**Background**

University labs, robotics courses and small automation shops build arms and legged robots in ones and twos. They want a finished robot joint module from a catalogue: motor and reduction gear in one housing, bolted between two links and run from a servo drive they already own. We expect to sell 1,000 a year.

**Goals**

- 25 N m rated and 75 N m for one second, at 60 rpm rated speed.
- 25:1 reduction, to suit the drives' existing settings.
- 48 V supply, 213 W rated motor power.
- Carry 10 kg on a link 250 mm off the axis, in any attitude.
- Take 500 N radially or 300 N axially at the output face.
- Backlash under 12 arcmin, so a 250 mm link moves less than 0.9 mm.
- 5,000 hours at rated torque and speed.
- Give the drive rotor position for commutation, and winding temperature.

**Constraints**

- The limb has a face for a 100 mm flange and a plain socket for an 86 mm body behind it. Six M3 cap screws on a 94 mm circle hold the module.
- The driven link takes twelve M3 screws on a 40 mm circle.
- Thickness no more than 33 mm without leads; mass no more than 800 g.
- An open way of at least 8 mm along the axis for the limb's wires.
- Nothing may leave the body sideways behind the flange.
- Indoor use at 0 to 40 °C, with workshop dust. For continuous duty the limb keeps the mounting face below 60 °C.
- Factory cost no more than €450, with no tooling that needs more than one year's sales to pay back.

**Design reasoning**

## What the limb asks of the axis

The payload gives 10 × 9.81 × 0.25 = 24.5 N m. With the axis level this is holding torque; with the axis upright it tilts the output bearings.

At 60 rpm, 25 N m is 157 W, which leaves 56 W of the motor's 213 W for gear losses. Through 25:1 the rotor turns at 1,500 rpm and gives 1 N m, or 3 N m at peak, before losses. A winding of 63 rpm/V reaches 3,024 rpm unloaded at 48 V.

## Motor and gear in 33 mm

| Choice | Alternative | Why it loses |
|---|---|---|
| Motor round the gear | Motor behind the gear | The gear and its bearings take 25.1 mm; a 9 mm stack with its coil ends adds 12, giving 37.1 mm before a cover |
| Outer rotor | Inner rotor round the same gear | Gap radius falls from 36.4 to about 32.4 mm; at equal length and gap stress, torque falls to 79% |
| One cycloidal stage | One planetary stage | 25:1 in a 50 mm ring needs a 2.1 mm sun, with no room for wires |
| One cycloidal stage | Two 5:1 planetary stages | A 12.5 mm sun of module 0.5 has 0.6 mm of wall round a 10 mm bore, and a second mesh adds play |
| Two opposed discs | One disc | The whole eccentric force falls on the shaft bearings |

The stator, 72.5 mm outside and 58 inside, is bonded round the stationary pin ring. The rotor runs round it with a 0.35 mm gap.

## Turning 25 lobes into 25:1

Two discs of 25 lobes roll inside 26 pins of 3 mm on a 50 mm circle, with a throw of 0.7 mm. At rated load each eccentric carries 0.5 N m / 0.7 mm = 714 N across the throw and about 630 N along it, together about 950 N. The discs' centres are 4.38 mm apart and the shaft bearings' 16.67 mm, so the opposed forces leave 950 × 4.38 / 16.67 = 250 N on each bearing. A single disc would leave 1,900 N for the two to share.

Each eccentric has fourteen 4 × 4 rollers, with the disc's ground bore as their outer raceway. I estimate 6,900 hours for the pair.

Eight 3.5 mm pins on a 36 mm circle take the slow turn off. At peak the worst pin carries 4 × 37.5 / (8 × 0.018) = 1,040 N from one disc. A hardened 4.94 mm bush on each pin rolls in 6.35 mm holes. Four screws, in sleeves between these pins, tie the rear carrier to the output flange; the sleeves clear their disc holes by 0.175 mm at full throw.

The bushes' 0.02 mm of play gives 0.02 / 18 rad = 3.8 arcmin. Lobes, seats and rollers bring the estimate to 9 to 10.

## Holding the link straight

A crossed-roller bearing would do the job, but the cost limit favours two catalogue 6709 bearings, one each side of the discs. They are preloaded back to back. At a 24° contact angle their load centres lie 14.96 + 50 × tan 24° = 37 mm apart, so the tilt puts about 660 N on each. The 500 N radial load acts at the output face, 32 mm from the rear load centre, and puts 500 × 32 / 37 = about 430 N on the front one. A shim, picked in 0.01 mm steps, sets about 350 N of preload.

## Getting 75 N m back into the housing

Four spring pins on a 63.5 mm circle join the pin ring to the housing's 2 mm web. Each carries 75 / (4 × 0.03175) = 591 N. Its full diameter bears on 1.3 mm of web, so the pressure is 591 / (3 × 1.3) = 152 MPa without help from screw friction. At the limb, six screws carry 75 / (6 × 0.047) = 266 N each.

## Materials and processes at 1,000 a year

A casting die would still leave nearly every fit to be machined, so the metal bodies come from bar and tube. The housing holds about 29 cm³. Steel would add 150 g to pieces that sum to about 690 g, and take the module past 800 g, so it is aluminium.

| Pieces | Material | Process and what it asks |
|---|---|---|
| Housing, retaining plate, rear cover, wire liner | 6061-T6 | Turned, milled or drilled, anodised; housing seat left bare for heat |
| Lead clamp | 6061-T6 | Milled upright from flat bar, anodised |
| Pin ring | 42CrMo4 | Turned, ground; pin seats reamed as whole holes, then opened |
| Cycloid discs | 100Cr6, 60 HRC | Turned, milled, hardened; bore, faces and drive holes ground, lobes lapped |
| Eccentric shaft | 16MnCr5 | Turned, eccentrics case-hardened, seats ground; needs wheel run-outs |
| Output flange, bearing cap, rear carrier | 42CrMo4 | Turned, milled; pin holes of flange and carrier cut true to the bearing seats |
| Output bushes | 100Cr6 | Turned, hardened, ground |
| Tie sleeves | C45 | Turned, faced to length |
| Washers, spacer, shim | Spring steel | Laser-cut flat; shim ground |
| Rotor hub | 7075-T6 | Turned, milled |
| Rotor ring | S355 | Turned from tube, zinc plated |
| Rotor nut | Stainless 303 | Turned, drilled |
| Roller cages | Brass | Drilled, turned, staked |
| Hall board | FR4 | Etched and soldered |
| Grommet | Silicone | Moulded |

This shop cannot grind a lobe profile. The discs are lapped in a master ring of pins after hardening.

The stator, magnets, Hall latches, ball bearings and screws are bought. So are the ring pins, output pins and rollers, which are standard hardened rollers sorted by grade.

## Leads that stay inside 86 mm

Three 2 mm phase leads arch over the rotor's front edge and run back through a clamp set into the shell, where epoxy takes the pull. Three Hall latches and a thermistor use seven thin wires in a fourth duct. All leave through a grommet at the rear and end in two keyed plugs. No module lead crosses a moving joint.

## Building and opening it

1. Press the output pins into the flange; bond in the sleeves; fit the front shaft bearing and cap.
2. Put the front washer, main bearing and output flange into the pin ring.
3. From the rear add the front disc and cage, shaft, bushes, spacer, rear cage and disc, then the ring pins.
4. Add the second washer and bearing, the shim and the carrier; tighten the tie screws.
5. Fit the stator and Hall board, then the housing, spring pins and plate.
6. Pot the leads, then lower in the rotor. The housing mouth leaves it 0.25 mm per side, less than the air gap, so a rotor held square cannot strike the stator.
7. Fit the nut, then the rear cover with the wire liner already bonded into it.

For service, the rear cover and one nut release the rotor without opening the gear.

## Check against the brief

- **25 and 75 N m, 60 rpm, 48 V, 213 W:** to be tested. At rated load 56 W is left for gear losses, which must be measured. I estimate two seconds at peak.
- **25:1:** met, 25 lobes in 26 pins.
- **10 kg at 250 mm; 500 N and 300 N:** to be tested. I estimate 86 N on the worst ball under tilt, against about 375 N allowed.
- **Backlash:** to be tested; estimate 9 to 10 arcmin.
- **5,000 hours:** missed by estimate. The front shaft bearing, rated about 1.9 kN, gives (1,900 / 250)³ × 10⁶ / (60 × 1,560) = 4,690 hours; it needs a higher rating or a wider bearing spacing. The rollers' estimate is 6,900 hours; lobe wear is unproven and to be tested.
- **Commutation and temperature signals:** to be tested. The thermistor is fitted, and the three Hall latches sit on their board, 1.1 mm from the magnets' ends. Commutation at peak current is to be tested, because the coil field reaches the latches too.
- **Mounting patterns:** met, 94 and 40 mm circles, 100 mm flange, 86 mm body.
- **Thickness:** met, 30.5 mm of the 33 allowed, of which the wire liner's flange takes 1 mm behind the rear cover.
- **Mass:** met. The specification says 690 g, which is the sum of the pieces, against 800 g allowed; the first units must be weighed.
- **Way for wires:** met, 8 mm as the lower limit of the liner's bore. The shaft's bore is 10 mm, but its wall turns at motor speed and would rub the wires. A thin stationary liner, 9 mm outside and 8 mm inside, keeps them off it. The liner clears the shaft by 0.5 mm per side, reaches 1.7 mm past its front end and is held by a flange bonded into the rear cover.
- **Nothing sideways:** met; leads leave at the rear, at most 42.2 mm from the axis, inside the shell's 43 mm.
- **Dust:** to be tested. Bearing seals guard the gear; only narrow gaps guard the motor. Use at 0 to 40 °C isn't shown either; the grease's drag at 0 °C must be measured.
- **Continuous duty:** to be tested. About 75 W of loss should put the pin ring 33 K above the flange, or 93 °C. In free air I expect only seven minutes at rated torque.
- **Cost:** not costed. Bar stock, catalogue bearings, standard rollers and a bought stator serve it. Before release the pieces must be priced against €450, and the grommet's mould and the lapping ring against one year's sales.

There is no brake and the gear runs backward, so a raised limb sinks without power, and with 10 kg on the link that can injure someone. The catalogue and manual must therefore require any limb that gravity loads to have its own brake, which grips when power fails and holds at least the payload's 24.5 N m and the link's own weight at the joint, plus a margin for stopping a falling load. The hazard stays open until the client agrees to that condition; otherwise the module needs a brake.

Two more points are unsettled. There is no output encoder, so the host must home the joint, which the client has yet to confirm. Disc growth in hardening must be confirmed on the first batch.

design.py (build123d, millimetres) builds the pieces and their assembly, and ends with product, the parts list, where each made piece names the folder of its shop programs. Its other words: bodies: what moves as one, the first standing still; joins: how the copies of a body hold; joints: a tree, each at 0 in the pose drawn; couples: gears, screws, belts and cables; cables: drawn only; order: each copy with the way it comes from, and how far; show: about six seconds of the product at work; stands: false if it is held, hung or bolted down; mounted: what a wall, door or bench holds; set: formed after fitting; planet: wheels on a carrier; part_of: the larger machine; in_place: wound, tied or threaded where it sits; yearly: how many are made in a year; spec: the ratings, loads, sizes and flows of such a product; drives: what moves each axis; tools: tool points with their payload. Part 1 of 2:

FILE: design.py
"""Cycloidal robot joint module, 100 mm, 25:1: an outer-rotor motor nested round a two-disc pin-wheel reducer.

The pieces are drawn about the joint's axis (z), with z = 0 on the front face of the mounting flange and +z toward the output.
"""
import math

from build123d import *


# ---- Housing
FLANGE_D, FLANGE_T = 100, 6.5
THICKNESS = 29.5  # without the wire liner's flange
FACE_Z = 3.5  # the output face
BACK_Z = FACE_Z - THICKNESS
SHELL_D, SEAM_Z = 86, -21.5
MOUTH_D, MOUTH_Z = 79.1, -15.5  # this band takes the cover's screws, and guides the rotor in with less play than its air gap
ROOM_D, WEB_Z = 82.4, -2.5  # the motor's room and its floor
BOLT_PCD = 94
NOTCHES, NOTCH_W, NOTCH_DEPTH, NOTCH_HOLE, NOTCH_CSK = 6, 6, 3.5, 3.2, 4
RIM_HOLES, RIM_START = 9, 90  # tapped M3
LEAD_HOLE_R, LEAD_HOLE_W, LEAD_HOLE_L, LEAD_HOLE_T = 44.5, 5, 6.3, 3.5
CHANNEL_L, CHANNEL_W, CHANNEL_CORNER = 13, 6.3, 2  # behind the oval hole, for the limb's own wires
LEAD_ANGLE = 270  # the leads leave at the back, inside the shell's outline, so the module seats in a plain 86 bore
WINDOW_APEX_R, WINDOW_ANGLE, WINDOW_Z = 20, 60, -8.9  # a wedge out of the shell, open to the rear, takes the lead clamp
BAY_R, BAY_W, BAY_SPAN, BAY_Z = 42.3, 6.4, 20, -4.5  # room for the leads' bends in front of it

# ---- Edges and fits; the fits are on diameter
SEAM, EDGE, LEAD_IN = 0.1, 0.2, 0.3  # chamfers: at seams, on free edges, and where pieces go together
PILOT_PLAY, PIN_PLAY, GLUE_PLAY, FINE_PLAY, CLAMP_PLAY = 0.05, 0.02, 0.04, 0.01, 0.2
PIN_PRESS, BEARING_PRESS, HUB_PRESS = 0.01, 0.01, 0.06

# ---- Retaining plate and rear cover
PLATE_D, PLATE_Z, PLATE_SEAT_Z = 76, 2, -0.5
PLATE_RECESS_D, PLATE_RECESS_Z, PLATE_BORE = 55, 1.5, 49
PLATE_SCREWS, PLATE_PCD, PLATE_START = 10, 63.5, 90
PLATE_CLEAR = 0.2  # round and over the front main bearing, so that the plate seats on the housing alone
COVER_EDGE_Z = -24.5
COVER_DOME_D, COVER_T, COVER_ROOM_D, COVER_SPIGOT_Z, COVER_BORE = 78.8, 1.3, 77.4, -20.7, 21.6
COVER_FLOOR_D, COVER_COLLAR_D, COVER_STEP_Z = 75.6, 23.6, -23.9  # the collar and the hub's rib make a labyrinth
COVER_SCREWS, COVER_PCD, COVER_START, COVER_CSK = 8, 82.4, 22.5, 3.1
COVER_THREAD_L, CLAMP_ANGLES = 3.6, (LEAD_ANGLE - 13.5, LEAD_ANGLE + 13.5)

# ---- Screws: thread, head, head height, countersink
M3_FLAT = (3, 5.5, 1.65, 6.3)  # ISO 7046
M2_FLAT = (2, 3.8, 1.2, 4.4)  # ISO 7046
M16_FLAT = (1.6, 3, 1, 3.6)  # ISO 7046
DRILL_POINT, REAMER_LEAD = 118, 0.5
M3_MOUTH = 3.3  # the countersink of the open tapped holes
PITCH = {1.6: 0.35, 2: 0.4, 2.5: 0.45, 3: 0.5}
CLEARANCE = {1.6: 1.8, 2: 2.4, 2.5: 2.7, 3: 3.4}
PLATE_SCREW_L, CAP_SCREW_L, COVER_SCREW_L, TIE_SCREW_L, BOARD_SCREW_L = 8, 5, 6, 20, 4

# ---- Ball bearings: bore, outside, width, inner ring's land, outer ring's land, ball, number of balls
MAIN_BEARING = (45, 55, 6, 47.8, 52.2, 2.8, 32)  # 6709-2RS, on j6 seats in H6 bores
FRONT_BEARING = (12, 21, 5, 14.7, 18.5, 2.5, 12)  # 6801-2RS
REAR_BEARING = (15, 24, 5, 17.7, 21.4, 2.4, 14)  # 6802-2RS
MAIN_ID, MAIN_OD, MAIN_W = MAIN_BEARING[:3]
FRONT_ID, FRONT_OD, FRONT_W = FRONT_BEARING[:3]
REAR_ID, REAR_OD, REAR_W = REAR_BEARING[:3]

# ---- Cycloidal stage; it is packed with grease, which the seals of the four ball bearings keep in
# Ring pins and rollers are picked from grades 0.002 apart to suit the measured discs, ring and shaft.
# The discs are hardened through to 60 HRC; faces, bore and drive holes are ground.
# The lobes grow in the quench and are lapped back to size in a master ring of pins, since no machine here grinds a profile
LOBES = 25  # the ratio
RING_PINS, RING_PIN_D, RING_PIN_L, RING_PCD, PIN_FLOAT = LOBES + 1, 3, 8, 50, 0.2
THROW = 0.7
LOBE_RELIEF, ROLLER_PLAY = 0.005, 0.005  # with the play of seats and bushes, 9 to 10 arcmin of backlash
DISC_T, DISC_FLOAT, WASHER_T = 4, 0.1, 0.38
CAM_D, ROLLER_D, ROLLER_L, ROLLERS = 17.5, 4, 4, 14  # 8 kN a row; the pair lasts 6900 hours at rated torque and speed
CAGE_ID, CAGE_OD, CAGE_W, CAGE_POCKET_D, CAGE_POCKET_L, CAGE_LIP = 19, 23.5, 4.8, 4.1, 4.1, 0.2
CAGE_ROOM_D, CAGE_ROOM_L, CAGE_GAP = 27, 0.9, 0.05  # the cages' backs run in recesses of flange and carrier
ROLLER_PCD = CAM_D + ROLLER_D
DISC_BORE = ROLLER_PCD + ROLLER_D + ROLLER_PLAY  # the rollers' outer raceway
CARRIER_PCD, TIES = 36, 4
OUT_PIN_D, OUT_PIN_L, OUT_PIN_PILOT, CARRIER_PLAY = 3.5, 15.8, 3.3, 0.03
OUT_PIN_ANGLES = [a for a in range(0, 360, 30) if a % 90]
DRIVE_HOLE_D, BUSH_L = 6.35, 8.4  # a bush turns on each output pin and rolls in the holes of both discs
BUSH_ID, BUSH_OD = OUT_PIN_D + FINE_PLAY, DRIVE_HOLE_D - 2 * THROW - FINE_PLAY
SLEEVE_SEAT_D, SLEEVE_SEAT_L, SLEEVE_HOLE_D = 4.5, 1.6, 6.2
TIMING_D, TIMING_R, TIMING_ANGLE = 1.5, 21, 165
WASHER_ID, WASHER_PLAY, SPACER_OD, SPACER_ID = 50.3, 0.2, 30.8, 19.7

# ---- The stack along the axis, from the front
MAIN_FRONT_Z = 0.5  # of the outer ring
LAND_FRONT_Z = MAIN_FRONT_Z - MAIN_W - WASHER_T
LAND_REAR_Z = LAND_FRONT_Z - RING_PIN_L - PIN_FLOAT
MAIN_REAR_Z = LAND_REAR_Z - WASHER_T - MAIN_W
GEAR_MID_Z = (LAND_FRONT_Z + LAND_REAR_Z) / 2
GEAR_FRONT_Z = GEAR_MID_Z + WASHER_T / 2 + DISC_T + DISC_FLOAT
GEAR_REAR_Z = 2 * GEAR_MID_Z - GEAR_FRONT_Z
REAR_FRONT_Z = GEAR_REAR_Z - CAGE_ROOM_L  # the faces of the rear shaft bearing
REAR_BACK_Z = REAR_FRONT_Z - REAR_W

# ---- Preload: the tie screws draw the main bearings' inner rings together, back to back, to 350 N and a contact angle of 24 degrees
PRELOAD = 0.06  # each inner ring stands so far in from its outer ring
SHIM_T = 0.3  # ground from 0.2 to 0.6 in steps of 0.01; picked by gauging the rear inner ring against the sleeves' ends
SHIM_ID = 45.6  # clear of the corner radius at the carrier's shoulder, so that the shim lies flat
FLANGE_SHOULDER_Z = MAIN_FRONT_Z - PRELOAD
CARRIER_SHOULDER_Z = MAIN_REAR_Z + PRELOAD - SHIM_T

# ---- Pin ring
RING_OD, RING_NOSE_Z, RING_FLANGE_D, RING_FLANGE_Z, RING_COLLAR_D = 58, -0.6, 70, -6, 60
SEAT_MOUTH = 3.4  # the lead-in of pin seats and dowel holes
DOWEL_D, DOWEL_L, DOWEL_ANGLES = 3, 5, (36, 108, 180, 216)  # spring pins; they bear the peak torque without the screws' friction
DOWEL_WALL, DOWEL_TAPER, DOWEL_SLOT = 0.6, 0.6, 0.36  # ISO 8752
SCALLOP_D, SCALLOP_R, SCALLOP_ANGLES = 13, 36.7, (72, 144, 250, 256.5, 324)
PEG_D, PEG_L, PEG_R, PEG_ANGLE = 3.2, 2.2, 30.7, 90  # clocks the stator to the Hall board

# ---- Output flange, cap and rear carrier
OUTPUT_D, OUTPUT_HOLES, OUTPUT_PCD, OUTPUT_START = 48, 12, 40, 15  # tapped M3
OUTPUT_THREAD_L, OUTPUT_BORE = 6, 19
CAP_D, CAP_Z, CAP_SEAT_Z, CAP_BORE, CAP_CHAMFER = 32, 3, 1.5, 20, 0.5
CAP_SCREWS, CAP_PCD, CAP_START = 4, 27, 45
CAP_THREAD_L = 4.2
TIE_POCKET_W, TIE_SEAT_Z = 4.8, 0.9
CARRIER_T, CARRIER_LIP_T, CARRIER_BORE = 3, 0.9, 22
CARRIER_POCKET_ID, CARRIER_POCKET_OD = 27, 42
CARRIER_BACK_Z = CARRIER_SHOULDER_Z - CARRIER_LIP_T
CARRIER_HOLE_L = 2.5  # these holes end in a step, so that the output pins cannot walk
OUT_PIN_TOP_Z = GEAR_REAR_Z - CARRIER_HOLE_L + OUT_PIN_L
OUT_PIN_HOLE_L = OUT_PIN_TOP_Z - GEAR_FRONT_Z + 0.2

# ---- Eccentric shaft and nut
SHAFT_BORE, SHAFT_TIP_Z, SHAFT_MOUTH = 10, 1.3, 0.6
# The load goes round with the shaft, so both outer rings are pressed. The rear bearing locates the shaft; the front journal slides.
# After a knock the shaft's shoulder stops on the front bearing, before anything bears on the discs.
JOURNAL_D, SHAFT_FLOAT = FRONT_ID - FINE_PLAY, 0.1
SHAFT_SHOULDER_Z = CAP_SEAT_Z - FRONT_W - SHAFT_FLOAT
SHAFT_END_Z = BACK_Z + 0.5  # shaft and nut stay inside the cover
SHAFT_SHOULDER_D, CAM_FRONT_Z, CAM_CORE_D, RUN_OUT_W = 14.5, -5.3, 15.4, 1
RUN_OUTS = [(CAM_CORE_D, GEAR_MID_Z), (REAR_ID - 0.8, REAR_FRONT_Z - RUN_OUT_W / 2)]  # round grooves for the grinding wheel: floor, z
NUT_THREAD, NUT_PITCH, RELIEF_D, RELIEF_W = 14, 0.5, 13.2, 0.9
FLATS, FLAT_UNDER = 14.1, 0.2
NUT_D, NUT_T, NUT_HOLES, NUT_HOLE_D, NUT_PCD = 21, 2, 4, 1.6, 17.5

# ---- Wire liner; it stands still in the turning shaft, and its flange is bonded into a shallow seat in the rear cover
LINER_OD, LINER_ID, LINER_SEAT_D, LINER_FLANGE_T = 9, 8, 28, 1  # the bore is never under 8
LINER_SEAT_Z, LINER_BACK_Z = BACK_Z + 0.3, BACK_Z - LINER_FLANGE_T

# ---- Motor; stator and magnets are bought to these sizes, and the magnets' poles alternate
SLOTS, POLES = 36, 42
STATOR_D, STACK_L, STACK_Z, END_TURN = 72.5, 9, -10.5, 1.5
YOKE_D, TOOTH_W, TIP_T, SLOT_MOUTH, COIL_T = 61.4, 2.6, 0.8, 1.6, 1.25
AIR_GAP, MAGNET_T, MAGNET_W = 0.35, 1.5, 4.7
MAGNET_L = 10.5  # the magnets reach past the stack to the Hall latches, where their field outweighs that of the coils
ROTOR_BACK_Z = STACK_Z - STACK_L
ROTOR_ID = STATOR_D + 2 * (AIR_GAP + MAGNET_T)
ROTOR_OD, ROTOR_NECK_D, ROTOR_STEP_Z = 78.6, 76.6, -20.3
HUB_SEAT_D, HUB_RIM_ID, HUB_RIM_Z, HUB_LIP_Z = 75, 73.4, -18, -22.7
HUB_NOTCH_W, HUB_NOTCH_Z = MAGNET_W + 0.1, ROTOR_BACK_Z - 0.1  # a notch in the hub's rim spaces each magnet
HUB_BACK_Z = SHAFT_END_Z + NUT_T
HUB_FRONT_Z, HUB_NOSE_D, HUB_BOSS_D, HUB_BOSS_Z = -22.1, 17.6, 20.6, -21
HUB_RIB_ID, HUB_RIB_OD, HUB_RIB_Z = 24.2, 26.2, -24.3
HUB_WINDOWS, HUB_WINDOW_D, HUB_WINDOW_PCD = 6, 19, 47

# ---- Hall board, leads and plugs
BOARD_T, BOARD_RI, BOARD_RO, BOARD_SPAN, BOARD_ANGLE, BOARD_CORNER = 0.8, 30.3, 39.3, 83, 324, 1
BOARD_HOLE_D, BOARD_HOLE_R, BOARD_HOLE_ANGLE = 2.2, 33, 36
BOARD_SCREW_ANGLES = (BOARD_ANGLE - BOARD_HOLE_ANGLE, BOARD_ANGLE + BOARD_HOLE_ANGLE)
BOARD_POCKET_W, BOARD_SEAT_Z, BOARD_PAD_D = 4.4, -4.4, 4.2  # screwed from the front into soldered nuts, it slides out past the stator
BOARD_NOTCH_W, BOARD_NOTCH_ANGLE = 3.4, 180 / PLATE_SCREWS  # clear of the tips of two plate screws
HALL_R, HALL_STEP = 37, 240 / (POLES / 2)  # 240 electrical degrees apart
WIRE_HOLE_D, WIRE_HOLE_R, WIRE_HOLE_STEP = 0.7, 33, 3
PHASE_D, SIGNAL_D, BEND = 2, 0.6, 3.1  # etched FEP; a bend's radius, in diameters
TERMINAL_D, TERMINAL_R, TERMINAL_Z, TERMINAL_ANGLES = 2.4, 32, -8.6, (247, 252.5, 258)
ARCH_Z, LANE_Z, LANE_R, LANE_PITCH = -3.6, -4, 35.8, 0.7  # leads arch over the rotor; Hall wires are tacked to their board's far side
CLAMP_R, CLAMP_Z = 39.6, WINDOW_Z - CLAMP_PLAY / 2
DUCT_D, DUCT_MOUTH, DUCT_STEP = 2.2, 2.6, 4.4  # the leads are potted with epoxy in the lead clamp's ducts, which takes the pull
DUCT_ANGLES = [LEAD_ANGLE + (k - 1.5) * DUCT_STEP for k in range(4)]  # U, V, W and the signal wires
GROMMET_W, GROMMET_CORNER = 13.2, 0.8  # in a notch of the cover
LUG_D, LUG_T, LUG_SQUEEZE, LUG_ANGLES = 2, 1.2, 0.2, (LEAD_ANGLE - 9.5, LEAD_ANGLE + 9.5)  # the cover squeezes the grommet's lugs
BEAD_D, BEAD_L, BEAD_ANGLE, BEAD_R = 1.2, 2.4, 280, 32
BEAD_Z = STACK_Z + END_TURN + BEAD_D / 2
PLUGS_X = 75  # the plugs lie behind the module, on 75 to 100 mm of lead
POWER_PLUG, POWER_PITCH, POWER_Z = (12, 11.4, 5.2), 3.5, -57  # MR30: length, width, height
SIGNAL_PLUG, SIGNAL_PITCH, SIGNAL_Z = (4, 10.5, 3.2), 1.25, -43  # PicoBlade 51021, 7 poles

# ---- Half sections of the turned pieces: (diameter, z) or (diameter, z, chamfer)
HOUSING_SECTION = [
    (RING_OD, PLATE_SEAT_Z, EDGE), (PLATE_D, PLATE_SEAT_Z), (PLATE_D, 0, SEAM), (FLANGE_D, 0, EDGE), (FLANGE_D, -FLANGE_T, EDGE),
    (SHELL_D, -FLANGE_T), (SHELL_D, SEAM_Z, SEAM), (MOUTH_D, SEAM_Z, LEAD_IN), (MOUTH_D, MOUTH_Z), (ROOM_D, MOUTH_Z), (ROOM_D, WEB_Z),
    (RING_OD, WEB_Z, LEAD_IN)]
PLATE_SECTION = [
    (PLATE_BORE, PLATE_RECESS_Z), (PLATE_RECESS_D, PLATE_RECESS_Z), (PLATE_RECESS_D, PLATE_Z, SEAM), (PLATE_D - PILOT_PLAY, PLATE_Z, EDGE),
    (PLATE_D - PILOT_PLAY, PLATE_SEAT_Z, EDGE), (MAIN_OD + 2 * PLATE_CLEAR, PLATE_SEAT_Z, EDGE),
    (MAIN_OD + 2 * PLATE_CLEAR, MAIN_FRONT_Z + PLATE_CLEAR), (PLATE_BORE, MAIN_FRONT_Z + PLATE_CLEAR, EDGE)]
COVER_SECTION = [
    (COVER_BORE, COVER_STEP_Z, EDGE), (COVER_ROOM_D, COVER_STEP_Z), (COVER_ROOM_D, COVER_SPIGOT_Z),
    (MOUTH_D - PILOT_PLAY, COVER_SPIGOT_Z, EDGE), (MOUTH_D - PILOT_PLAY, SEAM_Z), (SHELL_D, SEAM_Z, SEAM), (SHELL_D, COVER_EDGE_Z),
    (COVER_DOME_D, COVER_EDGE_Z), (COVER_DOME_D - 2 * (COVER_EDGE_Z - BACK_Z), BACK_Z), (LINER_SEAT_D, BACK_Z, SEAM),
    (LINER_SEAT_D, LINER_SEAT_Z), (COVER_BORE, LINER_SEAT_Z)]
RING_SECTION = [
    (MAIN_OD, RING_NOSE_Z, LEAD_IN), (RING_OD - GLUE_PLAY, RING_NOSE_Z, LEAD_IN), (RING_OD - GLUE_PLAY, WEB_Z), (RING_FLANGE_D, WEB_Z, EDGE),
    (RING_FLANGE_D, RING_FLANGE_Z, EDGE), (RING_COLLAR_D, RING_FLANGE_Z), (RING_COLLAR_D, STACK_Z), (RING_OD - GLUE_PLAY, STACK_Z),
    (RING_OD - GLUE_PLAY, MAIN_REAR_Z, LEAD_IN), (MAIN_OD, MAIN_REAR_Z, LEAD_IN), (MAIN_OD, LAND_REAR_Z), (RING_PCD, LAND_REAR_Z),
    (RING_PCD, LAND_FRONT_Z), (MAIN_OD, LAND_FRONT_Z)]
OUTPUT_SECTION = [
    (FRONT_OD - BEARING_PRESS, CAP_SEAT_Z, LEAD_IN), (CAP_D, CAP_SEAT_Z), (CAP_D, FACE_Z, SEAM), (OUTPUT_D, FACE_Z, EDGE), (OUTPUT_D, FLANGE_SHOULDER_Z),
    (MAIN_ID, FLANGE_SHOULDER_Z), (MAIN_ID, GEAR_FRONT_Z, LEAD_IN), (CAGE_ROOM_D, GEAR_FRONT_Z, EDGE), (CAGE_ROOM_D, GEAR_FRONT_Z + CAGE_ROOM_L),
    (OUTPUT_BORE, GEAR_FRONT_Z + CAGE_ROOM_L, EDGE), (OUTPUT_BORE, CAP_SEAT_Z - FRONT_W), (FRONT_OD - BEARING_PRESS, CAP_SEAT_Z - FRONT_W)]
CAP_SECTION = [(CAP_BORE, CAP_Z, CAP_CHAMFER), (CAP_D - PILOT_PLAY, CAP_Z), (CAP_D - PILOT_PLAY, CAP_SEAT_Z, EDGE), (CAP_BORE, CAP_SEAT_Z)]
CARRIER_SECTION = [
    (CAGE_ROOM_D, GEAR_REAR_Z, EDGE), (MAIN_ID, GEAR_REAR_Z, LEAD_IN), (MAIN_ID, CARRIER_SHOULDER_Z), (OUTPUT_D, CARRIER_SHOULDER_Z),
    (OUTPUT_D, CARRIER_BACK_Z, EDGE), (CARRIER_BORE, CARRIER_BACK_Z, EDGE), (CARRIER_BORE, REAR_BACK_Z), (REAR_OD - BEARING_PRESS, REAR_BACK_Z),
    (REAR_OD - BEARING_PRESS, REAR_FRONT_Z, LEAD_IN), (CAGE_ROOM_D, REAR_FRONT_Z)]
SHAFT_SECTION = [
    (SHAFT_BORE, SHAFT_TIP_Z, SHAFT_MOUTH), (JOURNAL_D, SHAFT_TIP_Z, EDGE), (JOURNAL_D, SHAFT_SHOULDER_Z), (SHAFT_SHOULDER_D, SHAFT_SHOULDER_Z),
    (SHAFT_SHOULDER_D, CAM_FRONT_Z, LEAD_IN), (CAM_CORE_D, CAM_FRONT_Z), (CAM_CORE_D, REAR_FRONT_Z), (REAR_ID, REAR_FRONT_Z),
    (REAR_ID, HUB_BACK_Z + RELIEF_W, LEAD_IN), (RELIEF_D, HUB_BACK_Z + RELIEF_W), (RELIEF_D, HUB_BACK_Z), (NUT_THREAD, HUB_BACK_Z),
    (NUT_THREAD, SHAFT_END_Z, LEAD_IN), (SHAFT_BORE, SHAFT_END_Z, LEAD_IN)]
ROTOR_SECTION = [
    (ROTOR_ID, ROTOR_BACK_Z + MAGNET_L, EDGE), (ROTOR_OD, ROTOR_BACK_Z + MAGNET_L, EDGE), (ROTOR_OD, ROTOR_STEP_Z, EDGE), (ROTOR_NECK_D, ROTOR_STEP_Z),
    (ROTOR_NECK_D, HUB_LIP_Z), (HUB_SEAT_D, HUB_LIP_Z, LEAD_IN), (HUB_SEAT_D, ROTOR_BACK_Z), (ROTOR_ID, ROTOR_BACK_Z)]
HUB_SECTION = [
    (0, REAR_BACK_Z), (HUB_NOSE_D, REAR_BACK_Z), (HUB_NOSE_D, HUB_BOSS_Z), (HUB_BOSS_D, HUB_BOSS_Z), (HUB_BOSS_D, HUB_FRONT_Z),
    (HUB_RIM_ID, HUB_FRONT_Z), (HUB_RIM_ID, HUB_RIM_Z), (HUB_SEAT_D - PILOT_PLAY, HUB_RIM_Z, LEAD_IN), (HUB_SEAT_D - PILOT_PLAY, HUB_NOTCH_Z),
    (HUB_SEAT_D + HUB_PRESS, HUB_NOTCH_Z - LEAD_IN), (HUB_SEAT_D + HUB_PRESS, HUB_LIP_Z), (ROTOR_NECK_D, HUB_LIP_Z), (ROTOR_NECK_D, HUB_BACK_Z, LEAD_IN),
    (HUB_RIB_OD, HUB_BACK_Z), (HUB_RIB_OD, HUB_RIB_Z), (HUB_RIB_ID, HUB_RIB_Z), (HUB_RIB_ID, HUB_BACK_Z), (0, HUB_BACK_Z)]
NUT_SECTION = [(NUT_THREAD, 0), (NUT_D, 0, EDGE), (NUT_D, -NUT_T, EDGE), (NUT_THREAD, -NUT_T)]
LINER_SECTION = [
    (LINER_ID, CAP_Z, EDGE), (LINER_OD, CAP_Z, EDGE), (LINER_OD, BACK_Z), (COVER_BORE, BACK_Z), (COVER_BORE, LINER_SEAT_Z),
    (LINER_SEAT_D - PILOT_PLAY, LINER_SEAT_Z, SEAM), (LINER_SEAT_D - PILOT_PLAY, LINER_BACK_Z, EDGE), (LINER_ID, LINER_BACK_Z, SHAFT_MOUTH)]
CAGE_SECTION = [(CAGE_ID, CAGE_W), (CAGE_OD, CAGE_W), (CAGE_OD, 0), (CAGE_ID, 0)]
BUSH_SECTION = [(BUSH_ID, BUSH_L, EDGE), (BUSH_OD, BUSH_L, EDGE), (BUSH_OD, 0, EDGE), (BUSH_ID, 0, EDGE)]
SLEEVE_L = GEAR_FRONT_Z - GEAR_REAR_Z + SLEEVE_SEAT_L
SLEEVE_SECTION = [(CLEARANCE[2.5], SLEEVE_L), (SLEEVE_SEAT_D - PILOT_PLAY, SLEEVE_L, EDGE), (SLEEVE_SEAT_D - PILOT_PLAY, 0), (CLEARANCE[2.5], 0)]

UP = (Align.CENTER, Align.CENTER, Align.MIN)
DOWN = (Align.CENTER, Align.CENTER, Align.MAX)


def polar(radius, angle):
    return radius * math.cos(math.radians(angle)), radius * math.sin(math.radians(angle))


def spaced(count, start=0):
    return [start + 360 * k / count for k in range(count)]


def circle_of(pcd, angles, z=0):
    """Places on a pitch circle, each turned with its angle."""
    return [Rot(0, 0, a) * Pos(pcd / 2, 0, z) for a in angles]


def from_rear(places):
    return [place * Rot(180, 0, 0) for place in places]


def outline(section):
    """The (radius, z) corners of a half section, with its chamfers cut."""
    corners, points = [Vector(c[0] / 2, c[1]) for c in section], []
    for k, (corner, given) in enumerate(zip(corners, section)):
        if len(given) == 3:
            points += [corner + (other - corner).normalized() * given[2] for other in (corners[k - 1], corners[(k + 1) % len(corners)])]
        else:
            points.append(corner)
    return [(p.X, p.Y) for p in points]


def half_section(section):
    with BuildSketch(Plane.XZ) as sketch:
        Polygon(*outline(section)[::-1], align=None)
    return sketch.sketch


def lobe_point(angle, offset=0):
    """A point of the disc's outline, at that angle of the pin path, moved outward by offset. A root lies on +x."""
    t = math.radians(angle)
    x = RING_PCD / 2 * math.cos(t) - THROW * math.cos(RING_PINS * t)
    y = RING_PCD / 2 * math.sin(t) - THROW * math.sin(RING_PINS * t)
    nx = RING_PCD / 2 * math.cos(t) - THROW * RING_PINS * math.cos(RING_PINS * t)
    ny = RING_PCD / 2 * math.sin(t) - THROW * RING_PINS * math.sin(RING_PINS * t)
    inward = (RING_PIN_D / 2 + LOBE_RELIEF - offset) / math.hypot(nx, ny)
    return x - inward * nx, y - inward * ny


def lobe_angles(steps):
    """Angles through one lobe, from root to root; they lie closer at the roots, where the outline turns fastest."""
    return [(k / steps - 0.85 * math.sin(2 * math.pi * k / steps) / (2 * math.pi)) * 360 / LOBES for k in range(steps + 1)]


# ---------------------------------------------------------------- made pieces

def wedge(apex):
    """The outline of the lead window, opening outward from that radius."""
    with BuildSketch() as sketch:
        with Locations(polar(apex, LEAD_ANGLE)):
            Polygon((0, 0), polar(SHELL_D / 2, LEAD_ANGLE - WINDOW_ANGLE / 2), polar(SHELL_D / 2, LEAD_ANGLE + WINDOW_ANGLE / 2), align=None)
    return sketch.sketch


def grommet_outline(outside):
    """The outline of the cover's notch, out to that diameter."""
    with BuildSketch() as sketch:
        Rectangle(GROMMET_W, outside, align=(Align.CENTER, Align.MAX))
        Circle(CLAMP_R, mode=Mode.SUBTRACT)
        fillet(sketch.vertices().group_by(Axis.Y)[-1], GROMMET_CORNER)
        Circle(outside / 2, mode=Mode.INTERSECT)
    return sketch.sketch


def make_housing():
    with BuildPart() as housing:
        revolve(half_section(HOUSING_SECTION), Axis.Z)
        with BuildSketch():  # pockets for the heads of the mounting bolts, open to the rim
            with PolarLocations(BOLT_PCD / 2 + NOTCH_W / 2, NOTCHES):
                SlotCenterToCenter(NOTCH_W, NOTCH_W)
        extrude(amount=-NOTCH_DEPTH, mode=Mode.SUBTRACT)
        with Locations(circle_of(BOLT_PCD, spaced(NOTCHES), -NOTCH_DEPTH)):
            CounterSinkHole(NOTCH_HOLE / 2, NOTCH_CSK / 2, FLANGE_T, DRILL_POINT)
        with Locations(circle_of(BOLT_PCD, spaced(RIM_HOLES, RIM_START))):
            CounterSinkHole(3 / 2, M3_MOUTH / 2, FLANGE_T, 90)
        with Locations(circle_of(PLATE_PCD, spaced(PLATE_SCREWS, PLATE_START))):
            Hole(CLEARANCE[3] / 2, -WEB_Z)
        with Locations(circle_of(PLATE_PCD, DOWEL_ANGLES)):
            Hole(DOWEL_D / 2, -WEB_Z)
        with BuildSketch():  # the oval hole
            with Locations((0, -LEAD_HOLE_R)):
                SlotOverall(LEAD_HOLE_L, LEAD_HOLE_W)
        extrude(amount=-LEAD_HOLE_T - EDGE, mode=Mode.SUBTRACT)
        with BuildSketch(Plane.XZ.offset(SHELL_D / 2)):  # the channel behind it
            with Locations((0, -LEAD_HOLE_T)):
                RectangleRounded(CHANNEL_L, CHANNEL_W, CHANNEL_CORNER, align=(Align.CENTER, Align.MAX))
        extrude(amount=FLANGE_D / 2, mode=Mode.SUBTRACT)
        with BuildSketch(Plane.XY.offset(SEAM_Z)):  # the leads slide into this window as the housing goes on
            add(wedge(WINDOW_APEX_R))
        extrude(amount=WINDOW_Z - SEAM_Z, mode=Mode.SUBTRACT)
        with BuildSketch(Plane.XY.offset(WINDOW_Z)):
            with BuildLine(mode=Mode.PRIVATE) as bay:
                CenterArc((0, 0), BAY_R - BAY_W / 2, LEAD_ANGLE - BAY_SPAN / 2, BAY_SPAN)
            SlotArc(bay.edge(), BAY_W)
        extrude(amount=BAY_Z - WINDOW_Z, mode=Mode.SUBTRACT)
        with Locations(circle_of(COVER_PCD, spaced(COVER_SCREWS, COVER_START), SEAM_Z)):
            Cylinder(1.6 / 2, COVER_THREAD_L, align=UP, mode=Mode.SUBTRACT)
            Cylinder((1.6 - PITCH[1.6]) / 2, COVER_THREAD_L + 2 * PITCH[1.6], align=UP, mode=Mode.SUBTRACT)
    return housing.part


def make_retaining_plate():
    with BuildPart() as plate:
        revolve(half_section(PLATE_SECTION), Axis.Z)
        with Locations(circle_of(PLATE_PCD, spaced(PLATE_SCREWS, PLATE_START), PLATE_Z)):
            CounterSinkHole(CLEARANCE[3] / 2, M3_FLAT[3] / 2, counter_sink_angle=90)
    return plate.part


def make_rear_cover():
    with BuildPart() as cover:
        revolve(half_section(COVER_SECTION), Axis.Z)
        with BuildSketch(Plane.XY.offset(COVER_STEP_Z)):  # the floor round the collar
            Circle(COVER_FLOOR_D / 2)
            Circle(COVER_COLLAR_D / 2, mode=Mode.SUBTRACT)
        extrude(amount=BACK_Z + COVER_T - COVER_STEP_Z, mode=Mode.SUBTRACT)
        with BuildSketch(Plane.XY.offset(SEAM_Z)):
            add(grommet_outline(FLANGE_D))
        extrude(amount=COVER_EDGE_Z - SEAM_Z, mode=Mode.SUBTRACT)
        with Locations(circle_of(COVER_PCD, LUG_ANGLES, SEAM_Z)):
            Hole(LUG_D / 2, LUG_T - LUG_SQUEEZE)
        with Locations(from_rear(circle_of(COVER_PCD, [*spaced(COVER_SCREWS, COVER_START), *CLAMP_ANGLES], COVER_EDGE_Z))):
            CounterSinkHole(CLEARANCE[1.6] / 2, COVER_CSK / 2, SEAM_Z - COVER_EDGE_Z, 90)
    return cover.part


def make_pin_ring():
    with BuildPart() as ring:
        revolve(half_section(RING_SECTION), Axis.Z)
        with Locations(from_rear(circle_of(RING_PCD, spaced(RING_PINS), LAND_REAR_Z))):
            CounterSinkHole((RING_PIN_D + FINE_PLAY) / 2, SEAT_MOUTH / 2, LAND_FRONT_Z - LAND_REAR_Z, DRILL_POINT)
        with Locations(circle_of(PLATE_PCD, spaced(PLATE_SCREWS, PLATE_START))):
            Hole(3 / 2)
        with Locations(circle_of(PLATE_PCD, DOWEL_ANGLES, WEB_Z)):
            CounterSinkHole(DOWEL_D / 2, SEAT_MOUTH / 2, counter_sink_angle=DRILL_POINT)
        with Locations(circle_of(2 * BOARD_HOLE_R, BOARD_SCREW_ANGLES)):
            Hole(CLEARANCE[2] / 2)
        with BuildSketch(Plane.XY.offset(BOARD_SEAT_Z)):  # pockets for the heads of the board's screws, open to the rim
            with Locations(circle_of(2 * BOARD_HOLE_R + BOARD_POCKET_W, BOARD_SCREW_ANGLES)):
                SlotCenterToCenter(BOARD_POCKET_W, BOARD_POCKET_W)
        extrude(amount=WEB_Z - BOARD_SEAT_Z, mode=Mode.SUBTRACT)
        with Locations(circle_of(2 * SCALLOP_R, SCALLOP_ANGLES)):  # they save weight, and let the phase leads and the board's wires out
            Hole(SCALLOP_D / 2)
        with Locations(circle_of(2 * PEG_R, [PEG_ANGLE], STACK_Z)):
            Cylinder(PEG_D / 2, PEG_L, align=UP, mode=Mode.SUBTRACT)
    return ring.part


def make_cycloid_disc():
    with BuildPart() as disc:
        with BuildSketch():
            with BuildLine():
                for root in spaced(LOBES):
                    Spline(*[lobe_point(root + a) for a in lobe_angles(20)])
            make_face()
        extrude(amount=DISC_T)
        Hole(DISC_BORE / 2)
        with Locations(circle_of(CARRIER_PCD, OUT_PIN_ANGLES)):
            Hole(DRIVE_HOLE_D / 2)
        chamfer(disc.edges().filter_by(GeomType.CIRCLE), EDGE)
        with Locations(circle_of(CARRIER_PCD, spaced(TIES))):
            Hole(SLEEVE_HOLE_D / 2)
        with Locations(polar(TIMING_R, TIMING_ANGLE)):
            Hole(TIMING_D / 2)
    return disc.part


def make_output_bush():
    with BuildPart() as bush:
        revolve(half_section(BUSH_SECTION), Axis.Z)
    return bush.part


def make_eccentric_shaft():
    with BuildPart() as shaft:
        revolve(half_section(SHAFT_SECTION), Axis.Z)
        for throw, end in ((THROW, CAM_FRONT_Z), (-THROW, REAR_FRONT_Z)):
            with BuildSketch(Plane.XY.offset(GEAR_MID_Z)):
                with Locations((throw, 0)):
                    Circle(CAM_D / 2)
                Circle(SHAFT_BORE / 2, mode=Mode.SUBTRACT)
            extrude(amount=end - GEAR_MID_Z)
        rims = shaft.edges().filter_by(GeomType.CIRCLE).group_by(SortBy.RADIUS)[-1].group_by(Axis.Z)
        chamfer(rims[0] + rims[-1], LEAD_IN)
        with BuildSketch(Plane.XZ):
            with Locations([(floor / 2, z) for floor, z in RUN_OUTS]):
                SlotOverall(4, RUN_OUT_W, align=(Align.MIN, Align.CENTER))
        revolve(axis=Axis.Z, mode=Mode.SUBTRACT)
        with Locations(circle_of(FLATS, (90, 270), REAR_BACK_Z + FLAT_UNDER)):  # the flats drive the rotor hub
            Box(2, REAR_ID, 5, align=(Align.MIN, Align.CENTER, Align.MAX), mode=Mode.SUBTRACT)
    return shaft.part


def make_output_flange():
    with BuildPart() as flange:
        revolve(half_section(OUTPUT_SECTION), Axis.Z)
        with Locations(circle_of(OUTPUT_PCD, spaced(OUTPUT_HOLES, OUTPUT_START), FACE_Z)):
            CounterSinkHole(3 / 2, M3_MOUTH / 2, OUTPUT_THREAD_L, 90)
            Hole((3 - PITCH[3]) / 2, OUTPUT_THREAD_L + 2 * PITCH[3])
        with Locations(circle_of(CAP_PCD, spaced(CAP_SCREWS, CAP_START), CAP_SEAT_Z)):
            Hole(2 / 2, CAP_THREAD_L)
            Hole((2 - PITCH[2]) / 2, CAP_THREAD_L + 2 * PITCH[2])
        with BuildSketch(Plane.XY.offset(CAP_SEAT_Z)):  # the pockets of the tie screws open toward the cap
            with PolarLocations(CARRIER_PCD / 2 - 1.5, TIES):
                SlotCenterToCenter(3, TIE_POCKET_W)
        extrude(amount=FACE_Z, mode=Mode.SUBTRACT)
        with Locations(circle_of(CARRIER_PCD, spaced(TIES), FACE_Z)):
            CounterBoreHole(CLEARANCE[2.5] / 2, TIE_POCKET_W / 2, FACE_Z - TIE_SEAT_Z)
        with Locations(from_rear(circle_of(CARRIER_PCD, spaced(TIES), GEAR_FRONT_Z))):
            CounterSinkHole(SLEEVE_SEAT_D / 2, SLEEVE_SEAT_D / 2 + LEAD_IN, SLEEVE_SEAT_L, 90)
        with Locations(from_rear(circle_of(CARRIER_PCD, OUT_PIN_ANGLES, GEAR_FRONT_Z))):
            CounterSinkHole((OUT_PIN_D - PIN_PRESS) / 2, OUT_PIN_D / 2 + LEAD_IN, OUT_PIN_HOLE_L, 90)
            Hole(OUT_PIN_PILOT / 2, OUT_PIN_HOLE_L + REAMER_LEAD)
    return flange.part


def make_bearing_cap():
    with BuildPart() as cap:
        revolve(half_section(CAP_SECTION), Axis.Z)
        with Locations(circle_of(CAP_PCD, spaced(CAP_SCREWS, CAP_START), CAP_Z)):
            CounterSinkHole(CLEARANCE[2] / 2, M2_FLAT[3] / 2, counter_sink_angle=90)
        with Locations(circle_of(CARRIER_PCD, spaced(TIES), CAP_Z)):  # room for the heads of the tie screws
            Hole(TIE_POCKET_W / 2)
    return cap.part


def make_rear_carrier():
    with BuildPart() as carrier:
        revolve(half_section(CARRIER_SECTION), Axis.Z)
        with BuildSketch(Plane.XY.offset(CARRIER_BACK_Z)):
            Circle(CARRIER_POCKET_OD / 2)
            Circle(CARRIER_POCKET_ID / 2, mode=Mode.SUBTRACT)
        extrude(amount=GEAR_REAR_Z - CARRIER_T - CARRIER_BACK_Z, mode=Mode.SUBTRACT)
        with Locations(circle_of(CARRIER_PCD, OUT_PIN_ANGLES, GEAR_REAR_Z)):
            CounterSinkHole((OUT_PIN_D + CARRIER_PLAY) / 2, OUT_PIN_D / 2 + LEAD_IN, CARRIER_HOLE_L, 90)
            Hole(OUT_PIN_PILOT / 2)
        with Locations(circle_of(CARRIER_PCD, spaced(TIES), GEAR_REAR_Z)):
            Hole(2.5 / 2)
    return carrier.part


def make_tie_sleeve():
    with BuildPart() as sleeve:
        revolve(half_section(SLEEVE_SECTION), Axis.Z)
    return sleeve.part


def flat_ring(outside, inside, thickness):
    with BuildPart() as ring:
        with BuildSketch():
            Circle(outside / 2)
            Circle(inside / 2, mode=Mode.SUBTRACT)
        extrude(amount=thickness)
    return ring.part


def make_pin_washer():
    return flat_ring(MAIN_OD - WASHER_PLAY, WASHER_ID, WASHER_T)


def make_disc_spacer():
    return flat_ring(SPACER_OD, SPACER_ID, WASHER_T)


def make_preload_shim():
    return flat_ring(OUTPUT_D, SHIM_ID, SHIM_T)


def make_rotor_hub():
    with BuildPart() as hub:
        revolve(half_section(HUB_SECTION), Axis.Z)
        with BuildSketch(Plane.XY.offset(HUB_BACK_Z)):
            Circle((REAR_ID + PIN_PLAY) / 2)
            Rectangle(2 * REAR_ID, FLATS + PILOT_PLAY, mode=Mode.INTERSECT)
            with PolarLocations(HUB_WINDOW_PCD / 2, HUB_WINDOWS):
                Circle(HUB_WINDOW_D / 2)
        extrude(amount=-HUB_BACK_Z, mode=Mode.SUBTRACT)
        chamfer(hub.faces().filter_by(Plane.XY).sort_by(Axis.Z)[-2].inner_wires()[0].edges(), LEAD_IN)
        with Locations(circle_of(HUB_SEAT_D, spaced(POLES), HUB_NOTCH_Z)):
            Box(2 * MAGNET_T, HUB_NOTCH_W, MAGNET_L, align=UP, mode=Mode.SUBTRACT)
    return hub.part


def make_rotor_ring():
    with BuildPart() as ring:
        revolve(half_section(ROTOR_SECTION), Axis.Z)
    return ring.part


def make_rotor_nut():
    with BuildPart() as nut:
        revolve(half_section(NUT_SECTION), Axis.Z)
        with PolarLocations(NUT_PCD / 2, NUT_HOLES):  # for a pin socket
            Hole(NUT_HOLE_D / 2)
    return nut.part


def make_wire_liner():
    """It keeps the limb's wires off the turning shaft."""
    with BuildPart() as liner:
        revolve(half_section(LINER_SECTION), Axis.Z)
    return liner.part


def sector(inner, outer, span):
    """A piece of a ring about the origin, centred on +x."""
    with BuildSketch() as sketch:
        Circle(outer)
        Circle(inner, mode=Mode.SUBTRACT)
        Polygon((0, 0), polar(2 * outer, -span / 2), polar(2 * outer, span / 2), align=None, mode=Mode.INTERSECT)
    return sketch.sketch


def make_hall_board():
    with BuildPart() as board:
        extrude(sector(BOARD_RI, BOARD_RO, BOARD_SPAN), BOARD_T)
        fillet([e for e in board.edges().filter_by(Axis.Z) if abs(e.center().Y) > 1], BOARD_CORNER)
        with BuildSketch():
            with Locations(circle_of(PLATE_PCD - BOARD_NOTCH_W, (-BOARD_NOTCH_ANGLE, BOARD_NOTCH_ANGLE))):
                SlotCenterToCenter(BOARD_NOTCH_W, BOARD_NOTCH_W)
        extrude(amount=BOARD_T, mode=Mode.SUBTRACT)
        with Locations(circle_of(2 * BOARD_HOLE_R, (-BOARD_HOLE_ANGLE, BOARD_HOLE_ANGLE))):
            Hole(BOARD_HOLE_D / 2)
        with Locations(circle_of(2 * WIRE_HOLE_R, [k * WIRE_HOLE_STEP for k in range(-2, 3)])):
            Hole(WIRE_HOLE_D / 2)
    return board.part


def make_lead_grommet():
    """Drawn free, before the cover squeezes its lugs. It closes the notch and keeps the leads off metal edges."""
    with BuildPart() as grommet:
        extrude(grommet_outline(SHELL_D), COVER_EDGE_Z - SEAM_Z, dir=(0, 0, 1))
        with Locations(circle_of(COVER_PCD, LUG_ANGLES)):
            Cylinder(LUG_D / 2, LUG_T, align=DOWN)
        with Locations(circle_of(COVER_PCD, DUCT_ANGLES)):
            Hole(PHASE_D / 2)
    return grommet.part


def make_lead_clamp():
    """Screwed to the rear cover, it closes the window flush with the shell and carries the leads past the rotor."""
    with BuildPart() as clamp:
        with BuildSketch(Plane.XY.offset(SEAM_Z)):
            add(wedge(WINDOW_APEX_R + CLAMP_PLAY))
            Circle(SHELL_D / 2, mode=Mode.INTERSECT)
            Circle(CLAMP_R, mode=Mode.SUBTRACT)
        extrude(amount=CLAMP_Z - SEAM_Z)
        with Locations([*circle_of(COVER_PCD, DUCT_ANGLES, CLAMP_Z), *from_rear(circle_of(COVER_PCD, DUCT_ANGLES, SEAM_Z))]):
            CounterSinkHole(DUCT_D / 2, DUCT_MOUTH / 2, counter_sink_angle=90)
        with Locations(circle_of(COVER_PCD, CLAMP_ANGLES, SEAM_Z)):
            Cylinder(1.6 / 2, COVER_THREAD_L, align=UP, mode=Mode.SUBTRACT)
            Cylinder((1.6 - PITCH[1.6]) / 2, COVER_THREAD_L + 2 * PITCH[1.6], align=UP, mode=Mode.SUBTRACT)
    return clamp.part


def make_roller_cage():
    """A comb: its pockets wrap the rollers, and its finger tips are staked over their chamfers, so the cage is handled as one."""
    with BuildPart() as pocket:
        Cylinder(CAGE_POCKET_D / 2, CAGE_POCKET_L, align=UP)
        chamfer(pocket.edges().sort_by(Axis.Z)[0], CAGE_LIP)
    with BuildPart() as cage:
        revolve(half_section(CAGE_SECTION), Axis.Z)
        with PolarLocations(ROLLER_PCD / 2, ROLLERS):
            add(pocket.part, mode=Mode.SUBTRACT)
    return cage.part


# ---------------------------------------------------------------- bought pieces

def bearing_ring(size, inside, outside):
    bore, od, width, _, _, ball, _ = size
    with BuildPart() as ring:
        with BuildSketch(Plane.XZ) as section:
            with Locations(((inside + outside) / 4, width / 2)):
                Rectangle((outside - inside) / 2, width)
            chamfer(section.vertices().group_by(Axis.X)[0 if inside == bore else -1], LEAD_IN)
            with Locations(((bore + od) / 4, width / 2)):
                Circle(0.52 * ball, mode=Mode.SUBTRACT)  # the groove's true radius, drawn about the ball's centre
        revolve(axis=Axis.Z)
    return ring.part


def make_inner_ring(size):
    return bearing_ring(size, size[0], size[3])


def make_outer_ring(size):
    return bearing_ring(size, size[4], size[1])


def make_balls(size):
    bore, od, width, _, _, ball, count = size
    with BuildPart() as balls:
        with BuildSketch(Plane.XZ):  # the cage
            with Locations(((bore + od) / 4, width / 2)):
                Rectangle(0.8, 0.6)
        revolve(axis=Axis.Z)
        with Locations(circle_of((bore + od) / 2, spaced(count), width / 2)):
            Sphere(ball / 2, rotation=(0, 0, 180))
    return balls.part


def make_seals(size):
    _, _, width, inner, outer, _, _ = size
    with BuildPart() as seals:
        with BuildSketch(Plane.XZ):
            with Locations([((inner + outer) / 4 + 0.02, z) for z in (0.4, width - 0.4)]):
                Rectangle((outer - inner) / 2 - 0.04, 0.5)
        revolve(axis=Axis.Z)
    return seals.part


def make_pin(d, length):
    with BuildPart() as pin:
        Cylinder(d / 2, length, align=UP)
        chamfer(pin.edges().filter_by(GeomType.CIRCLE), d / 12)
    return pin.part


def make_dowel():
    bore, end = DOWEL_D - 2 * DOWEL_WALL, DOWEL_D - DOWEL_WALL
    with BuildPart() as pin:
        revolve(half_section([(bore, DOWEL_L), (end, DOWEL_L), (DOWEL_D, DOWEL_L - DOWEL_TAPER), (DOWEL_D, DOWEL_TAPER), (end, 0), (bore, 0)]), Axis.Z)
        Box(DOWEL_SLOT, DOWEL_D, DOWEL_L, align=(Align.CENTER, Align.MAX, Align.MIN), mode=Mode.SUBTRACT)
    return pin.part


def make_stator_core():
    with BuildPart() as core:
        with BuildSketch():
            Circle(STATOR_D / 2)
            Circle(STATOR_D / 2 - TIP_T, mode=Mode.SUBTRACT)
            with PolarLocations(STATOR_D / 2, SLOTS, 180 / SLOTS):
                Rectangle(4 * TIP_T, SLOT_MOUTH, mode=Mode.SUBTRACT)
            Circle(YOKE_D / 2)
            with PolarLocations((YOKE_D + STATOR_D - TIP_T) / 4 - 0.1, SLOTS):
                Rectangle((STATOR_D - TIP_T - YOKE_D) / 2 + 0.2, TOOTH_W)
            Circle(RING_OD / 2, mode=Mode.SUBTRACT)
        extrude(amount=-STACK_L)
    return core.part


def make_stator_winding():
    root, tip = YOKE_D / 2 + 0.1, STATOR_D / 2 - TIP_T - 0.15
    with BuildPart() as coil:
        with BuildSketch(Plane.YZ.offset(root)):
            with Locations((0, -STACK_L / 2)):
                RectangleRounded(TOOTH_W + 2 * COIL_T, STACK_L + 2 * END_TURN, COIL_T)
                Rectangle(TOOTH_W, STACK_L, mode=Mode.SUBTRACT)
        extrude(amount=tip - root)
    with BuildPart() as winding:
        with PolarLocations(0, SLOTS):
            add(coil.part)
        with BuildSketch():  # the end insulator, which carries the links between the coils
            Circle(root + 0.6)
            Circle(RING_COLLAR_D / 2 + 0.2, mode=Mode.SUBTRACT)
        extrude(amount=END_TURN - 0.5)
        with Locations(polar(PEG_R, PEG_ANGLE)):
            Cylinder(PEG_D / 2 - PILOT_PLAY, PEG_L - EDGE, align=UP)
        with Locations(circle_of(2 * TERMINAL_R, TERMINAL_ANGLES, TERMINAL_Z - STACK_Z)):  # the terminals of the three phases
            Cylinder(TERMINAL_D / 2, END_TURN, align=DOWN)
    return winding.part


def make_magnet():
    with BuildPart() as magnet:
        with BuildSketch():
            Rectangle(ROTOR_ID, MAGNET_W, align=(Align.MIN, Align.CENTER))
            Circle((ROTOR_ID - GLUE_PLAY) / 2, mode=Mode.INTERSECT)
            Circle(ROTOR_ID / 2 - MAGNET_T, mode=Mode.SUBTRACT)
        extrude(amount=MAGNET_L)
    return magnet.part


def make_potting():
    """The epoxy round one lead, which lines its duct and both mouths."""
    length, flare = CLAMP_Z - SEAM_Z, (DUCT_MOUTH - DUCT_D) / 2
    with BuildPart() as potting:
        revolve(half_section([(PHASE_D, length), (DUCT_MOUTH, length), (DUCT_D, length - flare), (DUCT_D, flare), (DUCT_MOUTH, 0), (PHASE_D, 0)]), Axis.Z)
    return potting.part


def make_thermistor():
    with BuildPart() as bead:
        Cylinder(BEAD_D / 2, BEAD_L, rotation=(0, 90, 0))
        fillet(bead.edges().filter_by(GeomType.CIRCLE), BEAD_D / 4)
    return bead.part


def make_hall_latch():
    """SOT-23, with its length along the board's rim."""
    with BuildPart() as latch:
        Box(1.3, 2.9, 1.1, align=UP)
        with Locations((0.6, -0.95), (0.6, 0.95), (-0.6, 0)):  # the legs
            Box(1.2, 0.4, 0.15, align=UP)
    return latch.part


def cross_recess(head, top):
    span, depth = 0.55 * head, 0.3 * head
    with BuildPart() as recess:
        with Locations((0, 0, top)):
            Box(span, span / 5, depth, align=DOWN)
            Box(span / 5, span, depth, align=DOWN)
            Box(span / 2.8, span / 2.8, depth, rotation=(0, 0, 45), align=DOWN)
            Cone(span / 6, span / 2, depth, align=DOWN, mode=Mode.INTERSECT)
    return recess.part


def make_flat_screw(size, length):
    d, head, height, sink = size
    recess = cross_recess(head, 0)
    with BuildPart() as screw:
        revolve(half_section([(0, 0), (head, 0), (head, (head - sink) / 2), (d, -height), (d, -length, d / 10), (0, -length)]), Axis.Z)
        add(recess, mode=Mode.SUBTRACT)
    return screw.part


def make_tie_screw():
    with BuildPart() as screw:
        revolve(half_section([(0, 2.5), (4.5, 2.5, 0.2), (4.5, 0), (2.5, 0), (2.5, -TIE_SCREW_L, 0.3), (0, -TIE_SCREW_L)]), Axis.Z)
        with BuildSketch(Plane.XY.offset(2.5)):
            RegularPolygon(1, 6, major_radius=False, rotation=30)
        extrude(amount=-1.4, mode=Mode.SUBTRACT)
    return screw.part


def make_board_screw():
    recess = cross_recess(4, 1.6)
    with BuildPart() as screw:
        revolve(half_section([(0, 1.6), (4, 1.6, 0.5), (4, 0), (2, 0), (2, -BOARD_SCREW_L, 0.2), (0, -BOARD_SCREW_L)]), Axis.Z)
        add(recess, mode=Mode.SUBTRACT)
    return screw.part

def make_board_nut():
    with BuildPart() as nut:
        with BuildSketch():
            RegularPolygon(2, 6, major_radius=False, rotation=30)
            Circle(1, mode=Mode.SUBTRACT)
        extrude(amount=1.6)
    return nut.part


def make_power_plug():
    """The leads enter at x = 0; one side is round and one square, so that it mates one way only."""
    length, width, height = POWER_PLUG
    with BuildPart() as plug:
        with BuildSketch(Plane.YZ) as face:
            with Locations((0, height / 2)):
                Rectangle(width, height)
            fillet(face.vertices().group_by(Axis.X)[0], 2)
        extrude(amount=length)
        with BuildSketch(Plane.YZ.offset(length)):
            with Locations((0, height / 2)):
                SlotOverall(width - 1.4, height - 1.4)
                with GridLocations(POWER_PITCH, 0, 3, 1):
                    Circle(1, mode=Mode.SUBTRACT)
        extrude(amount=-5, mode=Mode.SUBTRACT)
    return plug.part


def make_signal_plug():
    """The wires enter at x = 0; two ribs on top key it."""
    length, width, height = SIGNAL_PLUG
    with BuildPart() as plug:
        Box(length, width, height - 0.6, align=(Align.MIN, Align.CENTER, Align.MIN))
        with GridLocations(0, 6 * SIGNAL_PITCH, 1, 2):
            Box(length, 0.8, height, align=(Align.MIN, Align.CENTER, Align.MIN))
        with BuildSketch(Plane.YZ.offset(length)):
            with Locations((0, 1.5)):
                with GridLocations(SIGNAL_PITCH, 0, 7, 1):
                    Rectangle(0.6, 1.2)
        extrude(amount=-3, mode=Mode.SUBTRACT)
    return plug.part


# ---------------------------------------------------------------- assembly

MODULE = Plane((0, 0, FLANGE_D / 2), x_dir=(0, 1, 0), z_dir=(1, 0, 0)).location  # on its rim, the output toward +x
DISC_Z = (GEAR_MID_Z + WASHER_T / 2, GEAR_MID_Z - WASHER_T / 2 - DISC_T)
BOARD_PLACE = Rot(0, 0, BOARD_ANGLE) * Pos(0, 0, RING_FLANGE_Z) * Rot(180, 0, 0)


def at(z):
    return MODULE * Pos(0, 0, z)


def around(pcd, angles, z):
    return [MODULE * place for place in circle_of(pcd, angles, z)]


if __name__ == "__main__":
    disc, cage, washer, sleeve, magnet = make_cycloid_disc(), make_roller_cage(), make_pin_washer(), make_tie_sleeve(), make_magnet()
    ring_pin, output_pin, dowel = make_pin(RING_PIN_D, RING_PIN_L), make_pin(OUT_PIN_D, OUT_PIN_L), make_dowel()
    plate_screw, cap_screw = make_flat_screw(M3_FLAT, PLATE_SCREW_L), make_flat_screw(M2_FLAT, CAP_SCREW_L)
    cover_screw, tie_screw, board_screw = make_flat_screw(M16_FLAT, COVER_SCREW_L), make_tie_screw(), make_board_screw()
    roller, bush, board_nut = make_pin(ROLLER_D, ROLLER_L), make_output_bush(), make_board_nut()
    main_outer, main_inner = make_outer_ring(MAIN_BEARING), make_inner_ring(MAIN_BEARING)
    main_balls, main_seals = make_balls(MAIN_BEARING), make_seals(MAIN_BEARING)
    mains = [at(MAIN_FRONT_Z - MAIN_W), at(MAIN_REAR_Z)]
    inward = [-PRELOAD, PRELOAD]
    front, rear = at(CAP_SEAT_Z - FRONT_W), at(REAR_BACK_Z)
    cams = [at(z) * Rot(0, 0, a) * Pos(THROW, 0, 0) for z, a in zip(DISC_Z, (0, 180))]
    cages = [cams[0] * Pos(0, 0, CAGE_GAP), cams[1] * Pos(0, 0, DISC_T - CAGE_GAP) * Rot(180, 0, 0)]  # both open toward the spacer
    cover_heads = from_rear(around(COVER_PCD, [*spaced(COVER_SCREWS, COVER_START), *CLAMP_ANGLES], COVER_EDGE_Z - (M16_FLAT[3] - COVER_CSK) / 2))
    board_nuts = circle_of(2 * BOARD_HOLE_R, (-BOARD_HOLE_ANGLE, BOARD_HOLE_ANGLE), BOARD_T)
    hall_latches = circle_of(2 * HALL_R, (-HALL_STEP, 0, HALL_STEP), BOARD_T)
    assembly = Compound(children=[
        MODULE * make_housing(),  # Housing-1
        MODULE * make_retaining_plate(),  # Retaining plate-1
        MODULE * make_rear_cover(),  # Rear cover-1
        MODULE * make_wire_liner(),  # Wire liner-1
        MODULE * make_pin_ring(),  # Pin ring-1
        *[p * ring_pin for p in around(RING_PCD, spaced(RING_PINS), GEAR_MID_Z - RING_PIN_L / 2)],  # Ring pin
        *[at(z) * washer for z in (LAND_FRONT_Z, LAND_REAR_Z - WASHER_T)],  # Pin washer
        *[p * dowel for p in around(PLATE_PCD, DOWEL_ANGLES, RING_NOSE_Z - DOWEL_L)],  # Dowel
        *[p * plate_screw for p in around(PLATE_PCD, spaced(PLATE_SCREWS, PLATE_START), PLATE_Z)],  # Plate screw
        *[p * cover_screw for p in cover_heads],  # Cover screw
        *[p * main_outer for p in mains],  # Main bearing outer ring
        *[p * Pos(0, 0, z) * main_inner for p, z in zip(mains, inward)],  # Main bearing inner ring
        *[p * Pos(0, 0, z / 2) * main_balls for p, z in zip(mains, inward)],  # Main bearing balls
        *[p * main_seals for p in mains],  # Main bearing seals
        MODULE * make_output_flange(),  # Output flange-1
        MODULE * make_bearing_cap(),  # Bearing cap-1
        MODULE * make_rear_carrier(),  # Rear carrier-1
        at(CARRIER_SHOULDER_Z) * make_preload_shim(),  # Preload shim-1
        *[p * output_pin for p in around(CARRIER_PCD, OUT_PIN_ANGLES, OUT_PIN_TOP_Z - OUT_PIN_L)],  # Output pin
        *[p * bush for p in around(CARRIER_PCD, OUT_PIN_ANGLES, GEAR_MID_Z - BUSH_L / 2)],  # Output bush
        *[p * sleeve for p in around(CARRIER_PCD, spaced(TIES), GEAR_REAR_Z)],  # Tie sleeve
        *[p * tie_screw for p in around(CARRIER_PCD, spaced(TIES), TIE_SEAT_Z)],  # Tie screw
        *[p * cap_screw for p in around(CAP_PCD, spaced(CAP_SCREWS, CAP_START), CAP_Z)],  # Cap screw
        front * make_outer_ring(FRONT_BEARING),  # Front bearing outer ring-1
        front * make_inner_ring(FRONT_BEARING),  # Front bearing inner ring-1
        front * make_balls(FRONT_BEARING),  # Front bearing balls-1
        front * make_seals(FRONT_BEARING),  # Front bearing seals-1
        rear * make_outer_ring(REAR_BEARING),  # Rear bearing outer ring-1
        rear * make_inner_ring(REAR_BEARING),  # Rear bearing inner ring-1
        rear * make_balls(REAR_BEARING),  # Rear bearing balls-1
        rear * make_seals(REAR_BEARING),  # Rear bearing seals-1
        MODULE * make_eccentric_shaft(),  # Eccentric shaft-1
        *[p * cage for p in cages],  # Roller cage
        *[p * q * roller for p in cages for q in circle_of(ROLLER_PCD, spaced(ROLLERS))],  # Roller
        *[p * disc for p in cams],  # Cycloid disc
        at(GEAR_MID_Z - WASHER_T / 2) * make_disc_spacer(),  # Disc spacer-1
        at(STACK_Z) * make_stator_core(),  # Stator core-1
        at(STACK_Z) * make_stator_winding(),  # Stator winding-1
        MODULE * make_rotor_hub(),  # Rotor hub-1
        MODULE * make_rotor_ring(),  # Rotor ring-1
        *[p * magnet for p in around(0, spaced(POLES), ROTOR_BACK_Z)],  # Magnet
        at(HUB_BACK_Z) * make_rotor_nut(),  # Rotor nut-1
        MODULE * BOARD_PLACE * make_hall_board(),  # Hall board-1
        *[MODULE * BOARD_PLACE * p * board_nut for p in board_nuts],  # Board nut
